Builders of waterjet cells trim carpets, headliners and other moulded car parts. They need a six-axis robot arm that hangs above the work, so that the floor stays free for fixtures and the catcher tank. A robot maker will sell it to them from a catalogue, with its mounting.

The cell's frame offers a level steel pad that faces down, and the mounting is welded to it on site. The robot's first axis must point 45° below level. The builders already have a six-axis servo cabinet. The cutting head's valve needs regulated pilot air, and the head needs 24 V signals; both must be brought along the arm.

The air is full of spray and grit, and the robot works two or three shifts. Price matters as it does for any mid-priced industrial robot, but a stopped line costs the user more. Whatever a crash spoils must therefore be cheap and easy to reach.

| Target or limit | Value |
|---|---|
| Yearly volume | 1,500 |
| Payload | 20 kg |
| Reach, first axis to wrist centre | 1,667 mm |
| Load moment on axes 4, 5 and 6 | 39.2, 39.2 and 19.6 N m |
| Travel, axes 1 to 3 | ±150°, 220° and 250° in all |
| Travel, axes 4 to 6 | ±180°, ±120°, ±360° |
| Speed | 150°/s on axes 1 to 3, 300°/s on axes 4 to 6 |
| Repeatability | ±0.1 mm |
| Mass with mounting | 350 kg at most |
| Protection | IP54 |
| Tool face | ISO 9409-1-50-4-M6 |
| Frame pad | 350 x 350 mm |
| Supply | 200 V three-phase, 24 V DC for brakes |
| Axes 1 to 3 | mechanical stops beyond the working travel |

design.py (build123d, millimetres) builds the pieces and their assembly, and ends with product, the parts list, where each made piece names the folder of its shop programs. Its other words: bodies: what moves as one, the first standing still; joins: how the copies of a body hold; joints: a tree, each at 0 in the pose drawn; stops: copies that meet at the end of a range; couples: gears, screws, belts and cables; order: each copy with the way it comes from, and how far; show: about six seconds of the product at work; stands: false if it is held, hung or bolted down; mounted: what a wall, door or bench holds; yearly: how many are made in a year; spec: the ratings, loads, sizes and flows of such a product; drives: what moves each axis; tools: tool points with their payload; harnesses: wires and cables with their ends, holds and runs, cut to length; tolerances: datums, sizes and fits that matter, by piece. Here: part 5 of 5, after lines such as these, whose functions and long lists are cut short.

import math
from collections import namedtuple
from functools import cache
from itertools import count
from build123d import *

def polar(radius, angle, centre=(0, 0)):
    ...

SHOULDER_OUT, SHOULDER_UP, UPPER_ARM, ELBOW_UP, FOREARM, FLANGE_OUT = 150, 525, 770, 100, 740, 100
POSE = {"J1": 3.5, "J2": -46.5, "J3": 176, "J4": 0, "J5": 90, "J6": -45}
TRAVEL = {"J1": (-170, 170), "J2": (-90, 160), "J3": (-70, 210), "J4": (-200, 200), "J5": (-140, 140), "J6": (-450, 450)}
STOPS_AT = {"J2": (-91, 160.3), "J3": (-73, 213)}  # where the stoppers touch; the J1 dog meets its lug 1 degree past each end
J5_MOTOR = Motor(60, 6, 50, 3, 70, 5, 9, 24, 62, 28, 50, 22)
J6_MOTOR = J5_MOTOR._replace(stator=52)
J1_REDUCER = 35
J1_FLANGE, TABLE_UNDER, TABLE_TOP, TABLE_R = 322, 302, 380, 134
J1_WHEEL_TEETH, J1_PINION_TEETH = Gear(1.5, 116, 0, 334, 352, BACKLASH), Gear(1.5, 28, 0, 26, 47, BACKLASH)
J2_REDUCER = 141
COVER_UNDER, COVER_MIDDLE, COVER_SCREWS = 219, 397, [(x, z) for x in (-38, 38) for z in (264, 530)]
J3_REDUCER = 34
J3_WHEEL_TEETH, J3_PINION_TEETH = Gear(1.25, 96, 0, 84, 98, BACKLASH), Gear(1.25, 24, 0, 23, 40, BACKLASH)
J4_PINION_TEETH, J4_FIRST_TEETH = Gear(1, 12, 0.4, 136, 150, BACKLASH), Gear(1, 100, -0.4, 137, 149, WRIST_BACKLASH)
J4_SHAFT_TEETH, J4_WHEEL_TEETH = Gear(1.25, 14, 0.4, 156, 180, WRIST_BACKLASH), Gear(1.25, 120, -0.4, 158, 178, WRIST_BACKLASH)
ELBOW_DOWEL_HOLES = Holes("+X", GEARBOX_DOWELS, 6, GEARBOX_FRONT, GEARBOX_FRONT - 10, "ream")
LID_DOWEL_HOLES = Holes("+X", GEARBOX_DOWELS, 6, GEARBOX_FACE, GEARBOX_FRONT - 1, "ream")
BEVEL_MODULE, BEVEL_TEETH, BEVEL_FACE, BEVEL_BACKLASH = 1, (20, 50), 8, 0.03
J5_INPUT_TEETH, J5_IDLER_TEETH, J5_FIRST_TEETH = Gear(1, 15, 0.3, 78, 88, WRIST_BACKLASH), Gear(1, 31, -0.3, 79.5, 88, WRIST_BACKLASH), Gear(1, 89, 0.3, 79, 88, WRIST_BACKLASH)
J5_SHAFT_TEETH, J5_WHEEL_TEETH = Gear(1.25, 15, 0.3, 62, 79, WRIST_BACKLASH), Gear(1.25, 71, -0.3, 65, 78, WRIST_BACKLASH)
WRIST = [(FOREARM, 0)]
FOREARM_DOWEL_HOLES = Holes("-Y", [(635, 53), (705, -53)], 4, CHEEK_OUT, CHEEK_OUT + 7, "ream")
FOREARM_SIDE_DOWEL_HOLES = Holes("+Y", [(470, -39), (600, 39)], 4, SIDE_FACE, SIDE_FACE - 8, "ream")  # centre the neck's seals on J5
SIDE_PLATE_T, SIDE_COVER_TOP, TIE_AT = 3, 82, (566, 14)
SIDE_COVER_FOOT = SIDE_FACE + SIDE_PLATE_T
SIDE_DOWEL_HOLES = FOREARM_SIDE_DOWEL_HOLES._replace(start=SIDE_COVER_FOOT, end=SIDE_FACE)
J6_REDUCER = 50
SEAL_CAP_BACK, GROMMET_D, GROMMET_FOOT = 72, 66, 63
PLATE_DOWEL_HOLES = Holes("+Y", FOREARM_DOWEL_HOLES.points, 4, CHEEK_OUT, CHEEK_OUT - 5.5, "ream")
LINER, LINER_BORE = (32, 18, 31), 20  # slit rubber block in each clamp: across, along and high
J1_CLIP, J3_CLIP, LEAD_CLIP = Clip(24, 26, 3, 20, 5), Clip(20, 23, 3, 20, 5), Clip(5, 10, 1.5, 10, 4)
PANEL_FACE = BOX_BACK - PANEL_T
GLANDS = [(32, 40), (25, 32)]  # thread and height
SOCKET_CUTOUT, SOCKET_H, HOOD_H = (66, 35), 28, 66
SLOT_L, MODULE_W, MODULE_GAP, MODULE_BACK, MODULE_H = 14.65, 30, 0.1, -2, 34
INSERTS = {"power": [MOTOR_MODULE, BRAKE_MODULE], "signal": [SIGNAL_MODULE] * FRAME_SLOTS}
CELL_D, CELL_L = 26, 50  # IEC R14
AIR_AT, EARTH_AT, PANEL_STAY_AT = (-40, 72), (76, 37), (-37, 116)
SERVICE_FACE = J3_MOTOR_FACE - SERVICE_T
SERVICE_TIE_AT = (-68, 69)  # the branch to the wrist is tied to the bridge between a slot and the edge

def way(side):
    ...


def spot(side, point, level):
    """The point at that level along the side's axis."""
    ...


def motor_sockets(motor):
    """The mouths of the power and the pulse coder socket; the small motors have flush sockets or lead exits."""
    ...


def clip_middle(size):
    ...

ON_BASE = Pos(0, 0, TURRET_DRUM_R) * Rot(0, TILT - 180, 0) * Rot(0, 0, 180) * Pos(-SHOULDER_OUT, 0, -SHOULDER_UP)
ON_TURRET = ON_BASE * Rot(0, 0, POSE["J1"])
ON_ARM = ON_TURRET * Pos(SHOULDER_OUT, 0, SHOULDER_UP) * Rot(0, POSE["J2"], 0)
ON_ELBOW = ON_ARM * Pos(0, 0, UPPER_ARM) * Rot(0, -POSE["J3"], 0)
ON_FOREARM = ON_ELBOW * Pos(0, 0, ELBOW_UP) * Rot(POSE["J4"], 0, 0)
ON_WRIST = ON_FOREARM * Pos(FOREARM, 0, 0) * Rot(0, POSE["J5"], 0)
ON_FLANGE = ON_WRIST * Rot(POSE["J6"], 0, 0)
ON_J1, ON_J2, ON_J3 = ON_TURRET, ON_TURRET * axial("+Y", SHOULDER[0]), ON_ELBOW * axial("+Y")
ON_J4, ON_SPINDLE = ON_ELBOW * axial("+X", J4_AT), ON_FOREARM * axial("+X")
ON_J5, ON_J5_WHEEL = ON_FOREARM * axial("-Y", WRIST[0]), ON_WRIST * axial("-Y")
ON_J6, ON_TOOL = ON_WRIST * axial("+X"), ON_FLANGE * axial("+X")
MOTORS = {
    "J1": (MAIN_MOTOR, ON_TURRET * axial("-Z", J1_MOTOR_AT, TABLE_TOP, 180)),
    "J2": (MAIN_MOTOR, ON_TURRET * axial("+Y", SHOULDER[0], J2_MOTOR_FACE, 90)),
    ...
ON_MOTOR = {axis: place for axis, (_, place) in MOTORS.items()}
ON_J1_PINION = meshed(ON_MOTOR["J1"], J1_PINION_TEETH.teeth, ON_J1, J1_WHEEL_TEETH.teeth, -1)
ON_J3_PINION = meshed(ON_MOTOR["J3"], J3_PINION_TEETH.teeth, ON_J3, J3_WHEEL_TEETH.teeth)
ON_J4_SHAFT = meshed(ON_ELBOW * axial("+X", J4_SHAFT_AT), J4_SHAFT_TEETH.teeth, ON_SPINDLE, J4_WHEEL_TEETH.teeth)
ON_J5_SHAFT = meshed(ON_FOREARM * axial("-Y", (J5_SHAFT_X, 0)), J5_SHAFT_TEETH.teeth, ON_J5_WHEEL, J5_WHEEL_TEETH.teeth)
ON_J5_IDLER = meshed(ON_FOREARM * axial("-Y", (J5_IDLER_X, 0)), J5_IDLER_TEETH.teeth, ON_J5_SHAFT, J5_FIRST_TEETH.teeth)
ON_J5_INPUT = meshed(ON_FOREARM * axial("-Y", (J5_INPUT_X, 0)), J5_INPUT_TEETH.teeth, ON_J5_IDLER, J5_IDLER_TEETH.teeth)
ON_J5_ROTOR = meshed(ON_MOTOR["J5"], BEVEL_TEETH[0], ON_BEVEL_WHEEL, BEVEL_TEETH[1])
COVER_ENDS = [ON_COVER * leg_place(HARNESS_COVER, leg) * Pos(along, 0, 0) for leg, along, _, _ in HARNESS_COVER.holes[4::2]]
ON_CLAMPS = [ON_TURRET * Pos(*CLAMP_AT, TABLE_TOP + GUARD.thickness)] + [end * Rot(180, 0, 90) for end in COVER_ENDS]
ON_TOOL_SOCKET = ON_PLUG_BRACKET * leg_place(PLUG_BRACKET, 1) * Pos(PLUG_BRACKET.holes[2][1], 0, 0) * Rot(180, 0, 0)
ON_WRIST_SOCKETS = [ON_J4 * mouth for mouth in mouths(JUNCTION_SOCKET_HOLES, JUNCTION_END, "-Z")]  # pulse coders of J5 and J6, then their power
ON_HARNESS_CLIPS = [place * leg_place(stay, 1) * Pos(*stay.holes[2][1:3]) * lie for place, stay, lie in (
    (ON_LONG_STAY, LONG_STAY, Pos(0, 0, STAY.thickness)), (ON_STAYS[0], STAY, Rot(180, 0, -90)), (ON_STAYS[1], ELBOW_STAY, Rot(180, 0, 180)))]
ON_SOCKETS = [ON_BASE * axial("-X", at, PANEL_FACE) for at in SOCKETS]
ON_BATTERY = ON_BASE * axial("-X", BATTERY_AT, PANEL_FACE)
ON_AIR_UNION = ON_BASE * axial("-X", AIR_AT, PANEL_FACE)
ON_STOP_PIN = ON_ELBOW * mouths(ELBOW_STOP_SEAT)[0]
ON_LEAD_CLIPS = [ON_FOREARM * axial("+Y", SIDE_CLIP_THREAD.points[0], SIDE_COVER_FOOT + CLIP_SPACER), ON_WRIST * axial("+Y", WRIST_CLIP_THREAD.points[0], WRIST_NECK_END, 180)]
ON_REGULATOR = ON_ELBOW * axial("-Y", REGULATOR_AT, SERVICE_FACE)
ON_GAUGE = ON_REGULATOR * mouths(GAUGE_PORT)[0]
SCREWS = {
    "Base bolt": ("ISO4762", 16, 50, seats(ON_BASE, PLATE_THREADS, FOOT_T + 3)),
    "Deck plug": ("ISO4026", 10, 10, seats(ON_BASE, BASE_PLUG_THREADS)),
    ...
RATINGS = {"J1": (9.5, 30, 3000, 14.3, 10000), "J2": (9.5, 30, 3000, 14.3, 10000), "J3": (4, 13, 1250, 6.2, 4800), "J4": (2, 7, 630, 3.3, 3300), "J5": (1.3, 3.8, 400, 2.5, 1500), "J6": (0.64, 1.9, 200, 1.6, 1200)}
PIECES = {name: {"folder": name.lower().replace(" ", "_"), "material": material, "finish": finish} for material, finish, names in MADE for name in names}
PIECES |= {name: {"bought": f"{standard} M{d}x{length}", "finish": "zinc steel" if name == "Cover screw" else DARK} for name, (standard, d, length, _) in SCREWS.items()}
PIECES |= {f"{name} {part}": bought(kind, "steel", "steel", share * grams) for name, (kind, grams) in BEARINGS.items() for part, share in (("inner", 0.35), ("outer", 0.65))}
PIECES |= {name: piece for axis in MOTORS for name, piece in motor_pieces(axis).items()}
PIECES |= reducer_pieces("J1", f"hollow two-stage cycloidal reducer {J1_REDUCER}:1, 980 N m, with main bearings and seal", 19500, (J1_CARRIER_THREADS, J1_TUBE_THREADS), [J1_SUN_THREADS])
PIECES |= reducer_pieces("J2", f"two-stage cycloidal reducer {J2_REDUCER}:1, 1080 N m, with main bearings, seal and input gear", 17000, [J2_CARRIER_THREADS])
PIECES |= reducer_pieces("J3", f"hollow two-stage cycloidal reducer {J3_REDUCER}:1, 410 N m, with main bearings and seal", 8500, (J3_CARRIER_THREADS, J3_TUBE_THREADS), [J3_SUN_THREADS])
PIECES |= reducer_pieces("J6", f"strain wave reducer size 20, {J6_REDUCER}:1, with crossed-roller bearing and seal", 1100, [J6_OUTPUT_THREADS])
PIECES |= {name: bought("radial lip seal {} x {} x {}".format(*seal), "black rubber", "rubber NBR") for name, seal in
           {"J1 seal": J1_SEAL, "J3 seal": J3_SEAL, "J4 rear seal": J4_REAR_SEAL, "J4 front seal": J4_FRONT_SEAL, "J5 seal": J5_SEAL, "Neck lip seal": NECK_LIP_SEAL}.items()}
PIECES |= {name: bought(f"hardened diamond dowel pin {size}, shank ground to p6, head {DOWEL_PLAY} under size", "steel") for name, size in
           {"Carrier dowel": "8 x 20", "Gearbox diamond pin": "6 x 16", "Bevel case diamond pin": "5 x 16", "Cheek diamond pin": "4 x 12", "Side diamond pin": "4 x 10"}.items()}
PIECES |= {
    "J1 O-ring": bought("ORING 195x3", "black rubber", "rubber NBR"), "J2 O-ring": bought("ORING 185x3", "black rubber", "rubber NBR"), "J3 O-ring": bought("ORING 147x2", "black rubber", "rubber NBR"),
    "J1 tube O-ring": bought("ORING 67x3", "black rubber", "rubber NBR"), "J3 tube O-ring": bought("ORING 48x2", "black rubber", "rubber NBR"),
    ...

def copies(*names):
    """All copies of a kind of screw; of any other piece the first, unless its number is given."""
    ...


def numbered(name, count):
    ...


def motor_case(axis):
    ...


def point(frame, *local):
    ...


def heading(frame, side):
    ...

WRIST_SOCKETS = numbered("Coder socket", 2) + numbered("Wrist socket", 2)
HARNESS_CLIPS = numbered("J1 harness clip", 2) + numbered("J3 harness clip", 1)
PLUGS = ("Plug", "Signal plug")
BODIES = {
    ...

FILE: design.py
    "turret": copies("Turret", "J1 reducer case", "J1 O-ring", "J1 case screw", "J1 gear bearing outer", "J1 seal", *motor_case("J1"), "J1 motor screw",
                     "Cable guard", "Guard screw", "Cable stay-1", "Turret stay screw", *numbered("Stay nut", 2), "Cable clamp-1", "Clamp liner-1", "Turret clamp screw", "Grease nipple-1", "Grease nipple-4",
                     "J1 harness clip-2", "Harness clip screw-2", "Harness clip nut-2", "J2 reducer case", "J2 O-ring", "J2 case screw", *motor_case("J2"), "J2 motor screw"),
    "upper arm": copies("Upper arm", *numbered("Core plug", 2), "Carrier dowel-2", "Carrier dowel-3", "J2 reducer carrier", "J2 carrier screw", "J2 grease plug", "Harness cover", "Cover screw", "Cable clamp-2", "Cable clamp-3", "Arm clamp screw",
                        "Clamp liner-2", "Clamp liner-3", "J2 stopper", *numbered("Stopper dowel", 2), "Stopper screw",
                        *numbered("Clamp nut", 4), "J3 reducer carrier", "J3 carrier screw", "J3 grease plug", "J3 cable tube", "J3 tube O-ring", "J3 tube screw"),
    "elbow": copies("Elbow housing", "J3 reducer case", "J3 O-ring", "J3 case screw", "J3 gear bearing outer", "J3 seal", *motor_case("J3"), "J3 motor screw", *motor_case("J4"), "J4 motor screw",
                    "Gearbox cover", "Gearbox screw", "Gearbox dowel", "Gearbox diamond pin", "Grease nipple-2", "J4 grease plug", "J4 shaft bearing outer", "J4 needle bearing",
                    "J4 rear bearing outer", "J4 front bearing outer", "J4 rear seal", "J4 front seal", "Service plate", "Service plate screw", "Elbow cable stay", "Elbow stay screw",
                    "Plug bracket", "Bracket screw", "Stop pin", "Stop buffer", "Stop pin screw", "J4 seal cap", "Seal cap screw", "J4 thrust ring", "Thrust ring screw", "Gearbox plug",
                    "Junction box", "Junction box screw", *WRIST_SOCKETS, *numbered("Panel nut", 6)[2:],
                    "Air regulator", "Gauge", "Gauge bezel", "Regulator screw", "Tool socket", "Panel nut-2", "Grease nipple-5", "Grommet", "J3 harness clip", "Harness clip screw-3", "Harness clip nut-3"),
    "forearm": copies("Forearm", "Spindle dowel", "J4 spindle", "J4 output wheel", "Spindle screw", "J4 rear bearing inner", "J4 front bearing inner", "Bevel case", "Bevel case screw", *motor_case("J5"), "J5 motor screw",
                      "J4 shim", "Spindle nut", "Bevel case dowel", "Bevel case diamond pin", "Clip spacer", "Lead clip", "Lead clip screw",
                      "Bevel bearing outer", "J5 input bearing outer", "J5 idler pin", "Idler bearing inner", "Idler spacer", *numbered("J5 shaft bearing outer", 2), *numbered("J5 bearing outer", 2), "J5 seal",
                      "Retainer shim", "J5 retainer", "Retainer screw", "Cheek cover", "Cheek screw", "Cheek dowel", "Cheek diamond pin", "Grease nipple-3", "J5 grease plug", "Side plate", "Side cover", "Side cover screw", "Side plate screw",
                      "Side dowel", "Side diamond pin", "Neck seal housing", "Neck lip seal", "Neck housing screw"),
    "wrist": copies("Wrist body", "Wrist dowel", "J5 seal sleeve", "J5 output wheel", "J5 wheel screw", *numbered("J5 bearing inner", 2), "J5 shim", "Neck sleeve", "Neck seal", "Lead clip-2", "Neck clip screw",
                    "Motor cap", "Motor cap screw", *motor_case("J6"), "J6 motor screw", "J6 reducer case", "J6 case screw"),
    "flange": copies("Tool flange", "J6 reducer carrier", "Flange screw", "Splash ring", "Adapter disc", "Adapter screw", "Tool pin", "Pointer pin"),
    "J1 centre gear": copies("J1 centre gear", "J1 reducer input", "J1 gear screw", "J1 gear bearing inner"),
    "J1 rotor": copies("J1 rotor", "J1 pinion", "J1 pinion washer", "J1 pinion screw"),
    "J2 rotor": copies("J2 rotor", "J2 reducer input", "J2 input screw"),
    "J3 centre gear": copies("J3 centre gear", "J3 reducer input", "J3 gear screw", "J3 gear bearing inner"),
    "J3 rotor": copies("J3 rotor", "J3 pinion", "J3 pinion washer", "J3 pinion screw"),
    "J4 countershaft": copies("J4 countershaft", "J4 first wheel", "J4 key", "J4 shaft bearing inner"),
    "J4 rotor": copies("J4 rotor", "J4 pinion", "J4 set screw"),
    "J5 countershaft": copies("J5 countershaft", "J5 first wheel", "J5 key", *numbered("J5 shaft bearing inner", 2)),
    "J5 idler": copies("J5 idler", "Idler bearing outer"),
    "J5 input shaft": copies("J5 input shaft", "Bevel wheel", "Bevel key", "Bevel shim", "Bevel bearing inner", "Thrust shim", "J5 input bearing inner"),
    "J5 rotor": copies("J5 rotor", "Pinion shim", "Pinion key", "Bevel pinion"),
    "J6 rotor": copies("J6 rotor", "J6 reducer input", "J6 input screw"),
}
# Dowels (m6), lip seals and core plugs (0.2 over) are drawn with less than the oversize that they are sold with
PRESSED = {
    "Base": ["Carrier dowel-1"], "Upper arm": ["Carrier dowel-2", "Carrier dowel-3", *numbered("Core plug", 2), *numbered("Stopper dowel", 2)],
    "Turret": ["J1 seal"], "J1 centre gear": ["J1 gear bearing inner"], "J3 centre gear": ["J3 gear bearing inner"],
    "Elbow housing": ["J3 seal", "Gearbox dowel", "Gearbox diamond pin"], "J4 seal cap": ["J4 rear seal"], "Junction box": ["Grommet"],
    "Gearbox cover": ["J4 front seal", "J4 needle bearing", "Gearbox plug"], "J4 spindle": ["J4 front bearing inner", "J4 output wheel"],
    "J4 countershaft": ["J4 first wheel", "J4 shaft bearing inner"],
    "Forearm": ["Spindle dowel", "J5 seal", "J5 idler pin", "Cheek dowel", "Cheek diamond pin", "Bevel case dowel", "Bevel case diamond pin", "Side dowel", "Side diamond pin"],
    "J5 input shaft": ["Bevel wheel", "Bevel bearing inner", "J5 input bearing inner"],
    "J5 idler": ["Idler bearing outer"], "J5 countershaft": ["J5 first wheel", "J5 shaft bearing inner-2"],
    "J5 output wheel": numbered("J5 bearing inner", 2), "Tool flange": ["Splash ring"], "Adapter disc": ["Tool pin", "Pointer pin"],
    "Wrist body": ["Wrist dowel", "J5 seal sleeve", "Neck sleeve"], "Neck seal housing": ["Neck lip seal"], "Stop pin": ["Stop buffer"],
    "Neck sleeve": ["Neck seal"],  # the V-ring holds by its own stretch
}
BONDED = {  # with retaining compound: bearing rings with a sliding fit, and two pinions that also have a set screw or key
    "Turret": ["J1 gear bearing outer"], "Elbow housing": ["J3 gear bearing outer", "J4 shaft bearing outer-1"],
    "Gearbox cover": ["J4 front bearing outer"], "Forearm": ["Bevel bearing outer", "J5 shaft bearing outer-1", *numbered("J5 bearing outer", 2)],
    "J4 rotor": ["J4 pinion"], "J5 rotor": ["Bevel pinion"], "J5 countershaft": ["J5 shaft bearing inner-1"],
}
JOINS = [[*copies(seat, piece), kind] for kind, table in (("press", PRESSED), ("glue", BONDED)) for seat, pieces in table.items() for piece in pieces]
JOINS += [["Pedestal tube-1", "Mounting plate-1", "weld"]]  # MAG fillet of 8 mm all round
JOINS += [["Gauge bezel-1", "Gauge-1", "crimp"]]
JOINS += [[f"Locking lever-{k}", f"{plug} hood-1", "clamp"] for k, plug in enumerate(PLUGS, 1)]  # each swings over two pins of its hood

# ---- Pairs of dowel holes, and the diameter of the zone in which each hole lies
MILL_ZONE, JIG_ZONE = 0.04, 0.06
CLOSE_HOLES = {"Elbow housing": (MILL_ZONE, ELBOW_DOWEL_HOLES), "Gearbox cover": (MILL_ZONE, LID_DOWEL_HOLES), "Forearm": (MILL_ZONE, FOREARM_DOWEL_HOLES, FOREARM_SIDE_DOWEL_HOLES),
               "Cheek cover": (MILL_ZONE, PLATE_DOWEL_HOLES), "Side plate": (JIG_ZONE, SIDE_DOWEL_HOLES)}
TOLERANCES = {piece: {"features": [{"at": list(spot(h.side, polar(h.d / 2, 0, p), (h.start + h.end) / 2)), "size": "H7", "position": zone} for h in pairs for p in h.points]}
              for piece, (zone, *pairs) in CLOSE_HOLES.items()}

# ---- Joints, gearing and drives
LINKS = ["base", "turret", "upper arm", "elbow", "forearm", "wrist", "flange"]
AXES = {"J1": (ON_TURRET * Pos(0, 0, J1_FLANGE), "+Z"), "J2": (ON_ARM, "+Y"), "J3": (ON_ELBOW, "-Y"), "J4": (ON_FOREARM, "+X"), "J5": (ON_WRIST, "+Y"), "J6": (ON_FLANGE, "+X")}
SHAFTS = {
    "J1 centre gear": ("turret", ON_J1), "J1 rotor": ("turret", ON_MOTOR["J1"]), "J2 rotor": ("turret", ON_MOTOR["J2"]),
    "J3 centre gear": ("elbow", ON_J3), "J3 rotor": ("elbow", ON_MOTOR["J3"]), "J4 countershaft": ("elbow", ON_J4_SHAFT), "J4 rotor": ("elbow", ON_MOTOR["J4"]),
    "J5 countershaft": ("forearm", ON_J5_SHAFT), "J5 idler": ("forearm", ON_J5_IDLER), "J5 input shaft": ("forearm", ON_J5_INPUT), "J5 rotor": ("forearm", ON_MOTOR["J5"]),
    "J6 rotor": ("wrist", ON_MOTOR["J6"]),
}
JOINTS = [{"name": name, "type": "hinge", "on": on, "moves": moves, "at": point(frame, 0, 0, 0), "axis": heading(frame, side), "range": [end - POSE[name] for end in TRAVEL[name]]}
          for (name, (frame, side)), on, moves in zip(AXES.items(), LINKS, LINKS[1:])]
JOINTS += [{"name": name, "type": "hinge", "on": on, "moves": name, "at": point(frame, 0, 0, 0), "axis": heading(frame, "+Z")} for name, (on, frame) in SHAFTS.items()]
STOPS = [{"joint": axis, "at": angle - POSE[axis], "between": copies(*pair)}
         for axis, pair in (("J2", ("J2 stopper", "Turret")), ("J3", ("Stop buffer", "Upper arm"))) for angle in STOPS_AT[axis]]
COUPLES = [{"follows": follower, "drive": axis, "ratio": ratio, "between": copies(f"{axis} reducer input", f"{axis} reducer {part}"), "unit": True} for axis, follower, ratio, part in (
    ("J1", "J1 centre gear", -J1_REDUCER, "carrier"), ("J2", "J2 rotor", J2_REDUCER, "carrier"), ("J3", "J3 centre gear", J3_REDUCER, "carrier"), ("J6", "J6 rotor", -J6_REDUCER, "carrier"))]
MESHES = [  # follower, driver, their gears, and turns of the follower for one of the driver
    ("J1 rotor", "J1 centre gear", "J1 pinion", "J1 centre gear", J1_WHEEL_TEETH.teeth / J1_PINION_TEETH.teeth),
    ("J3 rotor", "J3 centre gear", "J3 pinion", "J3 centre gear", -J3_WHEEL_TEETH.teeth / J3_PINION_TEETH.teeth),
    ("J4 countershaft", "J4", "J4 countershaft", "J4 output wheel", -J4_WHEEL_TEETH.teeth / J4_SHAFT_TEETH.teeth),
    ("J4 rotor", "J4 countershaft", "J4 pinion", "J4 first wheel", -J4_FIRST_TEETH.teeth / J4_PINION_TEETH.teeth),
    ("J5 countershaft", "J5", "J5 countershaft", "J5 output wheel", J5_WHEEL_TEETH.teeth / J5_SHAFT_TEETH.teeth),
    ("J5 idler", "J5 countershaft", "J5 idler", "J5 first wheel", -J5_FIRST_TEETH.teeth / J5_IDLER_TEETH.teeth),
    ("J5 input shaft", "J5 idler", "J5 input shaft", "J5 idler", -J5_IDLER_TEETH.teeth / J5_INPUT_TEETH.teeth),
    ("J5 rotor", "J5 input shaft", "Bevel pinion", "Bevel wheel", BEVEL_TEETH[1] / BEVEL_TEETH[0]),
]
COUPLES += [{"follows": follower, "drive": driver, "ratio": ratio, "between": copies(a, b)} for follower, driver, a, b, ratio in MESHES]
# Rated and peak N m after the gearing (145, 141, 136, 71, 70 and 50 to 1), and degrees a second. The amplifier limits the
# current to what the reducers, and at J4 and J5 the last teeth and their bearings, bear.
OUTPUT = {"J1": (980, 2450, 165), "J2": (1070, 2700, 165), "J3": (410, 1030, 175), "J4": (120, 200, 350), "J5": (60, 90, 340), "J6": (24, 56, 520)}
DRIVES = [{"joint": axis, "by": copies(f"{axis} stator", f"{axis} rotor"), "rated": rated, "peak": peak, "speed": speed, "brake": True} for axis, (rated, peak, speed) in OUTPUT.items()]


# ---- Order of assembly. Motor flanges, the faces of reducers, spindle and bevel case, the panel, the side plate and all closed covers go on
# metal to metal with liquid gasket. J1 to J5 are filled with grease through their nipples, the outlet plugs open; J6 comes greased.
def put(frame, side, travel, *names):
    return {"put": list(names) if names[0][0] == "@" else copies(*names), "from": heading(frame, side), "travel": travel}


def drive_in(*names):
    return [put(SCREWS[name][3][0], "+Z", SCREWS[name][2] + 5, name) for name in names]


def one_by_one(frame, side, travel, names):
    return [put(frame, side, travel, name) for name in names]


def group(name, first, *steps):
    return {"group": name, "steps": [{"put": copies(*first)}, *steps]}


def rings(name, k=1):
    return f"{name} inner-{k}", f"{name} outer-{k}"


def motor(axis):
    return *motor_case(axis), f"{axis} rotor"


def reducer(axis):
    return [f"{axis} reducer {part}" for part in ("case", "carrier", "input")]


def close_clip(k, frame, *moves):
    """A P-clip is brought in by these moves, sprung round the laid harness and bolted to its stay."""
    place, path = ON_HARNESS_CLIPS[k - 1], [[travel * v for v in heading(frame, side)] for side, travel in moves]
    return [{"put": [HARNESS_CLIPS[k - 1]], "path": path}, put(place, "-Z", 20, f"Harness clip screw-{k}"), put(place, "+Z", 15, f"Harness clip nut-{k}")]


def close_clamp(k, side):
    """A clamp is hooked round the laid harness outside the cover, slid under its end with the liner, and bolted up."""
    end, pair = COVER_ENDS[k], slice(2 * k, 2 * k + 2)
    return [put(end, side, 28, f"Clamp liner-{k + 2}"), put(end, side, 28, f"Cable clamp-{k + 2}"),
            put(end, side, 28, *numbered("Clamp nut", 4)[pair]), put(end, "+Z", 15, *copies("Arm clamp screw")[pair])]


ORDER = [
    group("J1 gearing", reducer("J1"), put(ON_J1, "+Z", 20, "J1 O-ring"), put(ON_J1, "-Z", 20, "J1 tube O-ring"),
          put(ON_J1, "+Z", 20, "J1 centre gear"), *drive_in("J1 gear screw"), put(ON_J1, "+Z", 20, *rings("J1 gear bearing"))),
    group("J1 motor", motor("J1"), put(ON_J1_PINION, "+Z", 40, "J1 pinion"), put(ON_J1_PINION, "+Z", 20, "J1 pinion washer"), *drive_in("J1 pinion screw")),
    group("J2 gearing", reducer("J2"), put(ON_J2, "-Z", 60, "J2 O-ring")),
    group("guard", ["Cable guard"], put(ON_TURRET, "-Y", 20, "Cable stay-1"), *drive_in("Turret stay screw"), put(ON_TURRET, "+Y", 15, *numbered("Stay nut", 2))),
    group("turret", ["Turret"], put(ON_J1, "-Z", 100, "J1 seal"), put(ON_J1, "-Z", 100, "@J1 gearing"), *drive_in("J1 case screw"),
          put(ON_TURRET, "+Y", 20, "Grease nipple-1"), put(ON_TURRET, "-Y", 50, "Grease nipple-4")),
    group("upper arm", ["Upper arm"], put(ON_ARM, "-Y", 80, *numbered("Core plug", 2), "Carrier dowel-2", "Carrier dowel-3"),
          put(ON_ARM, "-Y", 50, *numbered("Stopper dowel", 2)), put(ON_ARM, "-Y", 30, "J2 stopper"), *drive_in("Stopper screw")),
    group("J3 gearing", reducer("J3"), put(ON_J3, "-Z", 20, "J3 O-ring"), put(ON_J3, "+Z", 20, "J3 tube O-ring"),
          put(ON_J3, "-Z", 20, "J3 centre gear"), *drive_in("J3 gear screw"), put(ON_J3, "-Z", 20, *rings("J3 gear bearing"))),
    group("J3 motor", motor("J3"), put(ON_J3_PINION, "+Z", 40, "J3 pinion"), put(ON_J3_PINION, "+Z", 20, "J3 pinion washer"), *drive_in("J3 pinion screw")),
    group("J4 motor", motor("J4"), put(ON_J4, "+Z", 40, "J4 pinion"), *drive_in("J4 set screw")),
    group("J4 countershaft", ["J4 countershaft"], put(ON_J4_SHAFT, "+X", 15, "J4 key"), put(ON_J4, "-Z", 40, "J4 first wheel"),
          put(ON_J4, "-Z", 20, *rings("J4 shaft bearing"))),
    group("J5 motor", motor("J5"), put(ON_FOREARM, "+X", 30, "Pinion shim"), put(ON_J5_ROTOR, "+X", 15, "Pinion key"), put(ON_FOREARM, "+X", 30, "Bevel pinion"),
          put(ON_FOREARM, "+X", 40, "Bevel case"), *drive_in("J5 motor screw")),
    group("J5 input shaft", ["J5 input shaft"], put(ON_J5, "-Z", 40, *rings("Bevel bearing")), put(ON_J5, "-Z", 30, "Bevel shim"), put(ON_J5_INPUT, "+X", 15, "Bevel key")),
    group("J5 idler", ["J5 idler"], put(ON_J5, "-Z", 20, *rings("Idler bearing"))),
    group("J5 countershaft", ["J5 countershaft"], put(ON_J5_SHAFT, "+X", 15, "J5 key"), put(ON_J5, "+Z", 30, "J5 first wheel"), put(ON_J5, "+Z", 20, *rings("J5 shaft bearing", 2))),
    group("flange", ["Tool flange"], put(ON_J6, "+Z", 20, "Splash ring")),
    group("wrist", ["Wrist body"], put(ON_WRIST, "-Y", 20, "Wrist dowel", "J5 seal sleeve"), put(ON_J6, "-Z", 110, *motor("J6")), *drive_in("J6 motor screw"), put(ON_J6, "+Z", 40, *reducer("J6")), *drive_in("J6 case screw", "J6 input screw"),
          put(ON_J6, "+Z", 30, "@flange"), *drive_in("Flange screw"), put(ON_J6, "-Z", 50, "Motor cap"), *drive_in("Motor cap screw"), *one_by_one(ON_WRIST, "+Y", 30, ["Neck sleeve", "Neck seal"])),
    group("side plate", ["Neck seal housing"], *one_by_one(ON_FOREARM, "+Y", 20, ["Neck lip seal", "Side plate"]), *drive_in("Neck housing screw")),
    group("spindle", ["J4 spindle"], put(ON_J4, "-Z", 130, *rings("J4 front bearing"))),
    group("gearbox cover", ["Gearbox cover"], *one_by_one(ON_J4, "+Z", 30, ["J4 needle bearing", "Gearbox plug"]), put(ON_J4, "+Z", 140, "@spindle"), put(ON_J4, "+Z", 20, "J4 front seal"),
          put(ON_J4, "+Z", 20, "Grease nipple-2"), *drive_in("J4 grease plug")),
    group("seal cap", ["J4 seal cap"], put(ON_J4, "+Z", 20, "J4 rear seal")),
    group("junction box", ["Junction box"], put(ON_J4, "-Z", 25, *WRIST_SOCKETS), put(ON_J4, "+Z", 60, *numbered("Panel nut", 6)[2:]), put(ON_J4, "+Z", 20, "Grommet")),
    group("forearm", ["Forearm"], put(ON_J5, "-Z", 20, "J5 seal"), put(ON_J5, "+Z", 50, *rings("J5 bearing")), put(ON_J5, "+Z", 50, *rings("J5 bearing", 2)),
          put(ON_J5, "+Z", 50, *rings("J5 shaft bearing")), *one_by_one(ON_J5, "+Z", 40, ["Retainer shim", "J5 retainer"]), *drive_in("Retainer screw"),
          *one_by_one(ON_J5, "+Z", 50, ["J5 shim", "J5 output wheel"]), put(ON_J5, "-Z", 120, "@wrist"), *drive_in("J5 wheel screw"),
          put(ON_J5, "+Z", 80, "@J5 input shaft"), put(ON_J5, "-Z", 110, "Bevel wheel"), put(ON_J5, "-Z", 110, "Bevel case dowel", "Bevel case diamond pin"),
          put(ON_J5, "+Z", 50, "J5 idler pin"), put(ON_J5, "+Z", 30, "@J5 idler"), put(ON_J5, "+Z", 20, "Thrust shim"), put(ON_J5, "+Z", 20, *rings("J5 input bearing")),
          put(ON_J5, "-Z", 110, "@J5 motor"), *drive_in("Bevel case screw"),
          put(ON_J5, "+Z", 20, "Idler spacer"), put(ON_J5, "+Z", 50, "@J5 countershaft"), put(ON_J5, "+Z", 20, "Cheek dowel", "Cheek diamond pin"),
          put(ON_J5, "+Z", 30, "Cheek cover"), *drive_in("Cheek screw", "J5 grease plug"), put(ON_J5, "+Z", 20, "Grease nipple-3"),
          put(ON_J5, "-Z", 20, "Side dowel", "Side diamond pin"), put(ON_J5, "-Z", 30, "@side plate"),
          put(ON_J4, "-Z", 20, "Spindle dowel"), put(ON_J4, "-Z", 30, "@gearbox cover"), put(ON_J4, "-Z", 120, "J4 output wheel"), *drive_in("Spindle screw")),
    group("service plate", ["Service plate"], put(ON_ELBOW, "-Y", 50, "Air regulator"), *drive_in("Regulator screw"), put(ON_GAUGE, "+Z", 20, "Gauge", "Gauge bezel"),
          put(ON_ELBOW, "-Y", 20, "Plug bracket"), *drive_in("Bracket screw"), put(ON_ELBOW, "+X", 30, "Tool socket"), put(ON_ELBOW, "-X", 20, "Panel nut-2")),
    group("elbow", ["Elbow housing"], put(ON_J3, "+Z", 60, "J3 seal"), put(ON_J3, "+Z", 60, "@J3 gearing"), *drive_in("J3 case screw"), put(ON_J3, "+Z", 140, "J3 cable tube"), *drive_in("J3 tube screw"),
          put(ON_J3, "-Z", 240, "@service plate"), *one_by_one(ON_J3, "-Z", 80, copies("Elbow cable stay", "Elbow stay screw", "Service plate screw")),
          put(ON_J3, "-Z", 30, "Grease nipple-5"), put(ON_J3, "-Z", 280, "@J3 motor"), *drive_in("J3 motor screw"),
          *one_by_one(ON_STOP_PIN, "+Z", 55, ["Stop pin screw", "Stop pin", "Stop buffer"]),
          put(ON_J4, "+Z", 90, "J4 thrust ring"), *drive_in("Thrust ring screw"),
          put(ON_J4, "+Z", 90, "@J4 countershaft"), put(ON_J4, "-Z", 280, "@J4 motor"), *drive_in("J4 motor screw"), put(ON_J4, "+Z", 20, "Gearbox dowel", "Gearbox diamond pin")),
    group("panel", ["Connector panel"], *[put(ON_BASE, "-X", 30, f"Panel socket-{k}", f"Locking lever-{k}") for k in (1, 2)], *drive_in("Socket screw"),
          put(ON_BASE, "-X", 40, "Power insert", "Signal insert"), *drive_in("Insert screw"),
          put(ON_BASE, "-X", 70, "Battery box"), *drive_in("Battery screw"), put(ON_BASE, "-X", 70, *numbered("Cell", 4)), put(ON_BASE, "-X", 50, "Battery lid"), *drive_in("Battery lid screw"),
          put(ON_BASE, "-X", 30, "Air union"), put(ON_BASE, "+X", 20, "Panel nut-1"), put(ON_BASE, "+X", 60, "Long cable stay"), *drive_in("Base stay screw"), put(ON_BASE, "+X", 50, "Stay nut-3", "Stay nut-4")),
    group("adapter", ["Adapter disc"], put(ON_TOOL, "-Z", 20, "Tool pin"), put(ON_TOOL, "+Z", 20, "Pointer pin")),
    group("pedestal", ["Mounting plate"], put(Location(), "+Z", 50, "Pedestal tube")),
    {"put": copies("Base")}, put(ON_BASE, "+Z", 30, "Stop dog"), *drive_in("Dog screw", "Deck plug", "J1 grease plug"), put(ON_BASE, "+Z", 30, "Carrier dowel-1"),
    put(ON_BASE, "+Z", 60, "@turret"), *drive_in("J1 carrier screw"), put(ON_BASE, "-Z", 400, "J1 cable tube"), *drive_in("J1 tube screw"),
    put(ON_TURRET, "+Z", 340, "@J1 motor"), *drive_in("J1 motor screw"), put(ON_TURRET, "+Z", 300, "@guard"), *drive_in("Guard screw"),
    put(ON_J2, "+Z", 110, "@J2 gearing"), *drive_in("J2 case screw"), put(ON_J2, "-Z", 260, *motor("J2")), *drive_in("J2 motor screw", "J2 input screw"),
    put(ON_J2, "+Z", 80, "@upper arm"), *drive_in("J2 carrier screw", "J2 grease plug"),
    put(ON_J3, "-Z", 100, "@elbow"), *drive_in("J3 carrier screw", "J3 grease plug"),
    put(ON_J4, "+Z", 140, "@forearm"), *one_by_one(ON_J4, "+Z", 30, copies("Gearbox screw")),
    put(ON_J4, "-Z", 55, "J4 shim"), put(ON_J4, "-Z", 55, *rings("J4 rear bearing")), put(ON_J4, "-Z", 40, "Spindle nut"),
    put(ON_J4, "-Z", 40, "@seal cap"), *drive_in("Seal cap screw"), put(ON_J4, "-Z", 30, "@junction box"), *drive_in("Junction box screw"),
    # The harnesses are laid here, with all their clamps still off.
    put(ON_BASE, "-X", 150, "@panel"), *drive_in("Panel screw", "Earth screw"),
    *close_clip(1, ON_BASE, ("+Y", 50), ("-Z", 160)), *close_clip(2, ON_TURRET, ("+X", 10), ("+Z", 200)), *close_clip(3, ON_ELBOW, ("+X", 5), ("-Y", 100)),
    *one_by_one(ON_TURRET, "+Z", 60, ["Clamp liner-1", "Cable clamp-1"]), *drive_in("Turret clamp screw"),
    put(ON_ARM, "+Y", 60, "Harness cover"), *drive_in("Cover screw"), *close_clamp(0, "-X"), *close_clamp(1, "+X"),
    put(ON_FOREARM, "+Y", 25, "Lead clip-2"), *drive_in("Neck clip screw"), *one_by_one(ON_FOREARM, "+Y", 25, ["Clip spacer", "Lead clip-1"]), *drive_in("Lead clip screw"),
    put(ON_FOREARM, "+Y", 40, "Side cover"), *drive_in("Side cover screw", "Side plate screw"),

    put(ON_BASE, "-Z", 60, "@pedestal"), *one_by_one(ON_BASE, "+Z", 60, numbered("Base washer", 4) + copies("Base bolt")),
    *[put(ON_BASE, "-X", 30, f"{plug} hood", f"{plug} gland") for plug in PLUGS],
    put(ON_TOOL, "+Z", 40, "@adapter"), *drive_in("Adapter screw"),
]

# ---- Wiring. The controller stands in a cabinet of its own; the arm has no boards but those in the pulse coders.
# Rails: 200 V three-phase from the six-axis amplifier (rated amps as in RATINGS, three times that in peaks), cut by the two
# contactors of the stop circuit; 24 V 3 A from the brake outputs, which drop with them; 5 V 1 A from the axis card; 24 V 1 A for the
# tool; 6 V from the four cells in the base, which keeps the turn counts.
# The cabinet also holds the breaker and the fuses. Motor and brake of each axis hang on the power socket, by single fine-stranded cores
# in sleeves, which bear the twist; each pulse coder hangs on the signal socket by one screened cable of three twisted pairs: 5 V, data and back-up.
# The cells' leads share the crimps of the back-up pairs in that socket, where the plug's cavities are empty. The tool's cables are screened too.
# Power and pulse coder have separate plugs all the way, and each screen has a pin. Each power core has one contact of its own.
# The power socket's 500 V module (pins 1 to 20) takes all phases and the earths of J1 and J2; its 160 V module (pins 21 to 37) takes only
# the other earths and the 24 V brakes. The frames' earth contact closes first and earths hood and housing. The live side is female.
# Where a bundle runs along an axis, it is laid free of twist at the middle of that axis's travel.
# Its cables and its hose bear 500 degrees a metre or more. J1 winds 170 degrees on the 370 mm that lie along its axis (460 a metre),
# J3 140 degrees on the 290 mm from its clip to the fabric sleeve (480 a metre; 410 to the top of the bend).
SIGNAL_CABLE = {"kind": "3x2x0.14 screened PTFE torsion robot cable", "d": 3.8}
POWER_WIRES = {  # phases and earth: their size in the arm and in the supply cable; then the power socket's pin for each of the six cores
    "J1": ("4 mm2 ETFE", "4 mm2", (1, 2, 3, 19, 25, 26)), "J2": ("4 mm2 ETFE", "4 mm2", (4, 5, 6, 20, 27, 28)), "J3": ("1.5 mm2", "1.5 mm2", (7, 8, 9, 21, 29, 30)),
    "J4": ("0.75 mm2", "1.5 mm2", (10, 11, 12, 22, 31, 32)), "J5": ("0.5 mm2", "1.5 mm2", (13, 14, 15, 23, 33, 34)), "J6": ("0.5 mm2", "1.5 mm2", (16, 17, 18, 24, 35, 36)),
}
CONTACTS = {"power": {"amps": 16, "mm2": 4}, "signal": {"amps": 4, "mm2": 0.5}}
BASE_PLUGS = {name: f"heavy-duty {sum(sum(module.rows) for module in modules)}" for name, modules in INSERTS.items()}
POWER_CORES = [("U", "red"), ("V", "white"), ("W", "black"), ("PE", "green-yellow"), ("BK+", "brown"), ("BK-", "blue")]
CODER_CORES = [("5V", "red"), ("0V", "black"), ("SD+", "white"), ("SD-", "green"), ("screen", "clear")]
BATTERY_CORES = [("BAT+", "orange"), ("BAT-", "grey")]
CODER_PINS = len(CODER_CORES + BATTERY_CORES)
TOOL_CORES = list(zip(["24V", "0V"] + [f"{kind}{k}" for kind in ("RI", "RO") for k in range(1, 9)], ["red", "blue", "white", "brown", "green", "yellow"] * 3))
WRIST_AXES = ("J5", "J6")
CODER_AMPS = [0.15, 0.15, 0.02, 0.02, 0]
SMALL_PLUGS, J6_PLUGS_X = {"power": "Micro-Fit 2x3", "coder": "Micro-Fit 2x4"}, 622


def end(frame, on, by, at, out, **more):
    return {"on": on, "by": by, "at": point(frame, *at), "out": heading(frame, out), **more}


def hold(frame, at, along, **piece):
    return {**piece, "at": point(frame, *at), "along": heading(frame, along)}


def led(frame, *points):
    return [point(frame, *p) for p in points]


def covered(cover, *via):
    return {"via": list(via), "cover": cover}


def cores(name, kinds, first, other_first, amps):
    return [[f"{name} {net}", str(first + n), str(other_first + n), colour, load] for n, ((net, colour), load) in enumerate(zip(kinds, amps))]


def motor_plugs(axis, power_plug, *exits):
    motor, place = MOTORS[axis]
    return {f"{axis} {kind}": end(place, f"{axis} {part}-1", plug, mouth, "+X", exit=heading(place, exit), keyed=f"by its length and the tag {axis}")
            for kind, part, plug, mouth, exit in zip(("power", "coder"), ("stator", "pulse coder"), (power_plug, "M12 8"), motor_sockets(motor), exits)}


def wrist_socket_ends(side, coder_plug, power_plug, **more):
    """The plug in front of each socket of the junction box (+Z), or the leads behind it (-Z)."""
    plugs = [(f"{axis} {kind}", by) for kind, by in (("coder", coder_plug), ("power", power_plug)) for axis in WRIST_AXES]
    return {name: end(place, socket, by, way(side) * 16, side, **more) for (name, by), socket, place in zip(plugs, WRIST_SOCKETS, ON_WRIST_SOCKETS)}


def j6_plugs(side, mates=None):
    """One half of the two plug pairs under the side cover, where the wrist parts from the forearm."""
    return {f"{kind} plug": end(ON_FOREARM, "Side plate-1", by, (J6_PLUGS_X, SIDE_COVER_FOOT + 4, z), side, row=heading(ON_FOREARM, "+Z"), keyed="the tag J6",
                                **({"mates": f"{mates}.{kind} plug"} if mates else {}))
            for (kind, by), z in zip(SMALL_PLUGS.items(), (-11, 3))}


def wires(axis, kinds, start, pin, to, other_pin, sizes, amps):
    return [[net, f"{start}.{a}", f"{to}.{b}", f"{size} flex {colour}", load] for (net, a, b, colour, load), size in zip(cores(axis, kinds, pin, other_pin, amps), sizes)]


def power_lines(axis, motor_size, brake_size, pins):
    return zip(POWER_CORES, pins, [motor_size] * 4 + [brake_size] * 2, [RATINGS[axis][3]] * 3 + [0, 0.5, 0.5])


def power_wires(axis, motor_size, brake_size, start, pins, to):
    return [[f"{axis} {net}", f"{start}.{pin}", f"{to}.{k}", f"{size} 600 V flex {colour}", amps]
            for k, ((net, colour), pin, size, amps) in enumerate(power_lines(axis, motor_size, brake_size, pins), 1)]


def battery_wires(axis, k):
    return wires(axis, BATTERY_CORES, "battery", 2 * k + 1, "signal", CODER_PINS * k + len(CODER_CORES) + 1, ["AWG26"] * 2, [0.01] * 2)


def coder_cable(axis, k):
    return {**SIGNAL_CABLE, "from": "signal", "to": f"{axis} coder", "cores": cores(axis, CODER_CORES + BATTERY_CORES, CODER_PINS * k + 1, 1, CODER_AMPS + [0.01] * 2)}


def tool_cable(k):
    first = CODER_PINS * len(MOTORS) + 1
    lines = cores("Tool", TOOL_CORES, first, 1, [1] * 2 + [0.01] * 8 + [0.1] * 8)
    screen = ["Tool screen", str(first + len(lines) + k), str(len(lines) + 1), "clear", 0]
    return {**SIGNAL_CABLE, "from": "signal", "to": "tool", "cores": lines[6 * k : 6 * k + 6] + [screen]}


def wrist_wires(axis, start, to):
    return power_wires(axis, "AWG22 PTFE", "AWG26 PTFE", start, count(1), to)


def wrist_cable(axis, start, to, pin=1):
    return {"kind": "3x2x0.08 screened PTFE torsion robot cable", "d": 2.8, "from": start, "to": to, "cores": cores(axis, CODER_CORES + BATTERY_CORES, 1, pin, CODER_AMPS + [0.01] * 2)}


def sleeved(*runs):
    return [covered("sleeve", *run) for run in runs]


def coil(radius, *levels):
    """Points round the J5 axis under the side cover, an eighth of a turn apart."""
    return led(ON_FOREARM, *[spot("Y", polar(radius, 270 + 45 * k, WRIST[0]), level) for k, level in enumerate(levels)])


MOTOR_WIRES = [wire for axis, (size, _, pins) in POWER_WIRES.items() for wire in power_wires(axis, size, "0.5 mm2", "power", pins, f"{axis} power")]
SUPPLY_CORES = [[f"{axis} {net}", str(pin), str(pin + 2), f"{colour if net == 'PE' else 'black'} {size}", amps]
                for axis, (_, motor_size, pins) in POWER_WIRES.items() for (net, colour), pin, size, amps in power_lines(axis, motor_size, "0.75 mm2", pins)]
ARM_HARNESS = {
    "name": "Arm",
    "after": "Junction box screw-1",
    "ends": {
        **{name: end(place, f"Panel socket-{k}", BASE_PLUGS[name], (0, 0, MODULE_BACK), "-Z", drawn=f"{name.capitalize()} insert-1", keyed="coding pins", fitted_in_place=True, **CONTACTS[name])
           for k, (name, place) in enumerate(zip(("power", "signal"), ON_SOCKETS), 1)},
        "air": end(ON_AIR_UNION, "Air union-1", "fitting", (0, 0, -16), "-Z"),
        "battery": end(ON_BATTERY, "Battery box-1", "lead", (10, 0, -CELL_L), "-Z"),
        **motor_plugs("J1", "M23 6", "-Z", "-Z"), **motor_plugs("J2", "M23 6", "+Y", "+Y"),
        **motor_plugs("J3", "M17 6", (0, 1, -1), "-Z"), **motor_plugs("J4", "M17 6", "-Y", (0, -1, 1)),
        **wrist_socket_ends("+Z", "M12 8", "M12 power 6", keyed="unlike keyways"),
        "regulator": end(ON_REGULATOR, "Air regulator-1", "fitting", (0, 0, 50), "+Z"),
        "tool": end(ON_TOOL_SOCKET, "Tool socket-1", "lead", (0, 0, -16), "-Z"),
    },
    "holds": {
        **{name: hold(place, clip_middle(size), "+X", by=clip, after=clip)
           for name, place, size, clip in zip(("base", "turret", "elbow"), ON_HARNESS_CLIPS, (J1_CLIP, J1_CLIP, J3_CLIP), HARNESS_CLIPS)},
        **{name: hold(place, (0, 0, LINER[2] / 2), (lean, 1, 0), by=f"Clamp liner-{k}", after=f"Cable clamp-{k}")  # the rubber lets the J2 loop lean by 14 degrees
           for k, (name, place, lean) in enumerate(zip(("deck", "shoulder", "arm"), ON_CLAMPS, (0.25, -0.25, 0)), 1)},
        "service": hold(ON_ELBOW, spot("Y", SERVICE_TIE_AT, SERVICE_FACE - 10), (-1, 0, 1), tie="Service plate-1"),
        "J2 sleeve start": hold(ON_CLAMPS[0], (5, 20, LINER[2] / 2), (0.25, 1, 0)), "J2 sleeve end": hold(ON_ARM, (5.5, 221.5, 180), (0.25, 0.4, -1)),
        "J3 sleeve start": hold(ON_ARM, (0, 226, 625), (0, 0.4, 1)), "J3 sleeve end": hold(ON_ARM, (0, 204, UPPER_ARM), "-Y"),
    },
    "runs": [
        ["power", 138, "base"], ["signal", 138, "base"], ["air", 130, *led(ON_BASE, (-135, -12, 82)), "base"], ["battery", 143, *led(ON_BASE, (-120, -20, 165), (-140, 20, 160)), "signal"],
        *sleeved(["base", 525, *led(ON_BASE, (-20, 0, 135), (0, 0, 200), (0, 0, 380)), "turret"],
                 ["turret", 240, *led(ON_TURRET, (-50, -30, 585), (-100, -90, 580)), "J1 power"],
                 ["turret", 270, *led(ON_TURRET, (-42, -25, 630), (-75, -90, 645)), "J1 coder"],
                 ["turret", 345, *led(ON_TURRET, (5, -24, 578), (45, -26, 510), (72, -42, 425)), "J2 power"],
                 ["turret", 390, *led(ON_TURRET, (10, -25, 590), (70, -50, 545), (75, -140, 460)), "J2 coder"]),
        covered("sleeve", "turret", 370, *led(ON_TURRET, (-75, -14, 580), (-118, -16, 520), (-108, 0, 420)), "deck"),
        # The two fabric sleeves lie loosely on the bundle and end short of the clamps; they are drawn without their creases
        *[covered("braid", *run) for run in (["deck", 20.7, "J2 sleeve start"], ["J2 sleeve end", 23, "shoulder"], ["arm", 34, "J3 sleeve start"], ["J3 sleeve end", 303, "elbow"])],
        covered("grey sleeve 28", "J2 sleeve start", 648, *led(ON_ARM, (-215, 175, 100), (-145, 232, 20), (-45, 238, -38), (20, 238, -38), (58, 238, 26), (32, 232, 115)), "J2 sleeve end"),
        covered("sleeve", "shoulder", 396, *led(ON_ARM, (0, 203, COVER_MIDDLE)), "arm"),
        covered("grey sleeve 32", "J3 sleeve start", 205, *led(ON_ARM, (0, 240, 660), (0, 256, 725)), "J3 sleeve end"),
        *sleeved(["elbow", 215, *led(ON_ELBOW, (-12, -140, -35), (-25, -100, -85)), "J3 power"], ["elbow", 175, *led(ON_ELBOW, (15, -175, 30)), "J4 power"],
                 ["elbow", 350, *led(ON_ELBOW, (22, -140, 12), (54, -100, 24), (35, -25, 42), (-10, 28, 46)), "service"]),
        ["elbow", 185, *led(ON_ELBOW, (0, -160, -55)), "J3 coder"], ["elbow", 140, *led(ON_ELBOW, (8, -150, 38)), "J4 coder"],
        ["service", 200, *led(ON_ELBOW, (-88, 10, 125), (-86, -28, 185)), "regulator"], ["service", 155, *led(ON_ELBOW, (-90, 28, 135)), "tool"],
        *sleeved(["service", 120, *led(ON_ELBOW, (-95, 15, 88)), "J5 power"], ["service", 90, *led(ON_ELBOW, (-88, 28, 86)), "J6 power"]),
        ["service", 110, *led(ON_ELBOW, (-88, 28, 100)), "J5 coder"], ["service", 125, *led(ON_ELBOW, (-92, 14, 102)), "J6 coder"],
    ],
    "wires": MOTOR_WIRES + [wire for k, axis in enumerate(MOTORS) for wire in battery_wires(axis, k)],
    "cables": [coder_cable(axis, k) for k, axis in enumerate(MOTORS)] + [tool_cable(k) for k in range(3)]
    + [{"kind": "black PU hose 4x2.5", "d": 4, "from": "air", "to": "regulator"}],  # pilot air for the valve of the cutting head
}
WRIST_HARNESS = {
    "name": "Wrist",
    "after": "@junction box",
    "ends": {**wrist_socket_ends("-Z", "lead", "lead"), **j6_plugs("-X"),
             **{f"motor {kind}": end(ON_MOTOR["J5"], f"J5 {part}-1", by, mouth, "+X", row=heading(ON_FOREARM, "+X"), keyed="the tag J5")
                for (kind, by), part, mouth in zip(SMALL_PLUGS.items(), ("stator", "pulse coder"), motor_sockets(J5_MOTOR))}},
    "holds": {"spindle": hold(ON_ELBOW, (GROMMET_FOOT + 2, 0, ELBOW_UP), "+X", by="Grommet-1"), "forearm": hold(ON_FOREARM, (TIE_AT[0], SIDE_COVER_FOOT + 6, TIE_AT[1]), "+X", tie="Side plate-1")},
    "runs": [*[[f"{axis} {kind}", 40, "spindle"] for axis in WRIST_AXES for kind in SMALL_PLUGS],
             covered("sleeve", "spindle", 520, *led(ON_FOREARM, (100, 0, 0), (240, 0, 0), (420, 26, 10), (475, 42, 18), (525, 60, 16)), "forearm"),
             ["forearm", 158, *led(ON_FOREARM, (596, 68, -2), (570, 66, -19), (535, 62, -8)), "motor power"],
             ["forearm", 204, *led(ON_FOREARM, (598, 68, -2), (570, 66, -20), (490, 53, -8)), "motor coder"],
             ["forearm", 58, "power plug"], ["forearm", 51, "coder plug"]],
    "wires": wrist_wires("J5", "J5 power", "motor power") + wrist_wires("J6", "J6 power", "power plug"),
    "cables": [wrist_cable("J5", "J5 coder", "motor coder"), wrist_cable("J6", "J6 coder", "coder plug")],
}
# The J6 motor's own leads are clipped to the wrist's neck and to the side plate. Between the clips they lie in a loose coil, which winds
# from 1.1 to 1.9 turns over the travel of J5, so that they bend and aren't wrung.
J6_HARNESS = {
    "name": "J6 leads",
    "after": "Junction box screw-1",
    "ends": {"motor": end(ON_MOTOR["J6"], "J6 stator-1", "lead", motor_sockets(J6_MOTOR)[0], "+X"), **j6_plugs("+X", "Wrist")},
    "holds": {name: hold(place, clip_middle(LEAD_CLIP), "+X", by=f"Lead clip-{k}", after=f"Lead clip-{k}")
              for k, (name, place) in enumerate(zip(("clip", "neck"), ON_LEAD_CLIPS), 1)},
    "runs": [["motor", 72, *led(ON_WRIST, (-1, 48, -8), (-12, 63, -2), (-16, 63, 13)), "neck"],
             covered("sleeve", "clip", 244, *coil(24, 71, 71, 71, 70, 69, 67, 65, 63, 62, 61), "neck"),
             ["clip", 61, "power plug"], ["clip", 64, "coder plug"]],
    "wires": wrist_wires("J6", "power plug", "motor"),
    "cables": [wrist_cable("J6", "coder plug", "motor", len(POWER_CORES) + 1)],
}
SUPPLY_HARNESS = {
    "name": "Supply",
    "ends": {
        **{name: end(place, f"Panel socket-{k}", BASE_PLUGS[name], (0, 0, SOCKET_H + HOOD_H + top), "+Z", drawn=f"{plug} gland-1", keyed="coding pins", **CONTACTS[name])
           for k, (name, place, plug, (_, top)) in enumerate(zip(("power", "signal"), ON_SOCKETS, PLUGS, GLANDS), 1)},
        "air": end(ON_AIR_UNION, "Air union-1", "fitting", (0, 0, 16), "+Z"),
        "earth": end(ON_BASE, "Earth screw-1", "ring M6", (PANEL_FACE, *EARTH_AT), "-Y", row=heading(ON_BASE, "-X")),
        "cabinet": {"by": "open", "at": point(ON_BASE, -698, 36, -264), "out": heading(ON_BASE, (1, 0, 1.6))},
    },
    "holds": {"fork": hold(ON_BASE, (-462, 36, 66), (-1, 0, -0.4))},
    "runs": [["power", 138, "fork"], ["signal", 173, *led(ON_BASE, (-372, 36, 138)), "fork"], ["air", 315, *led(ON_BASE, (-320, -40, 125), (-385, 0, 108)), "fork"],
             ["earth", 333, *led(ON_BASE, (-225, 45, 30), (-270, 85, 62), (-330, 72, 104)), "fork"],
             covered("ties", "fork", 414, *led(ON_BASE, (-523, 36, 25), (-603, 36, -82)), "cabinet")],
    "wires": [["PE", "earth.1", "cabinet.1", "6 mm2 green-yellow"]],
    "cables": [{"kind": "16x1.5+9x4+12x0.75 motor and brake cable 600 V", "d": 23.8, "from": "power", "to": "cabinet",
                "cores": [["PE", "PE", "2", "green-yellow 4 mm2", 0]] + SUPPLY_CORES},
               {"kind": "21x2x0.5 screened pulse coder and tool cable", "d": 16, "from": "signal", "to": "cabinet", "amps": 1},
               {"kind": "blue PU hose", "d": 10, "from": "air", "to": "cabinet"}],
}


def reach_for(seconds, *angles):
    return {"move": {axis: angle - POSE[axis] for axis, angle in zip(POSE, angles)}, "seconds": seconds}


product = {
    "name": "Six-axis waterjet robot, 20 kg, on an overhead pedestal",
    "yearly": 1500,
    "pieces": PIECES,
    "bodies": BODIES,
    "joins": JOINS,
    "tolerances": TOLERANCES,
    "joints": JOINTS,
    "couples": COUPLES,
    "stops": STOPS,
    "drives": DRIVES,
    "tools": [{"on": "Tool flange-1", "at": point(ON_FLANGE, FLANGE_OUT, 0, 0), "payload_kg": 20}],
    "harnesses": [ARM_HARNESS, WRIST_HARNESS, J6_HARNESS, SUPPLY_HARNESS],
    "order": ORDER,
    "show": [reach_for(2, 0, -20, 10, 0, -15, 0), reach_for(1, 35, -10, 5, 40, -45, 90), reach_for(1, 30, 25, 25, 60, -40, 240),
             reach_for(1.2, -30, 25, 25, -60, -40, -220), reach_for(1, -35, -10, 5, -40, -45, -90), reach_for(2, *POSE.values())],
    "stands": False,
    "mounted": ["Pedestal tube-1"],
    "spec": {"grams": 220000 + 84000,  # the arm, and the pedestal as drawn
             "ip": 54, "mates": [["Tool flange-1", "PCD 50"]],
             "loads": [{"joint": axis, "newton_metres": moment} for axis, moment in (("J4", 39.2), ("J5", 39.2), ("J6", 19.6))]},
}
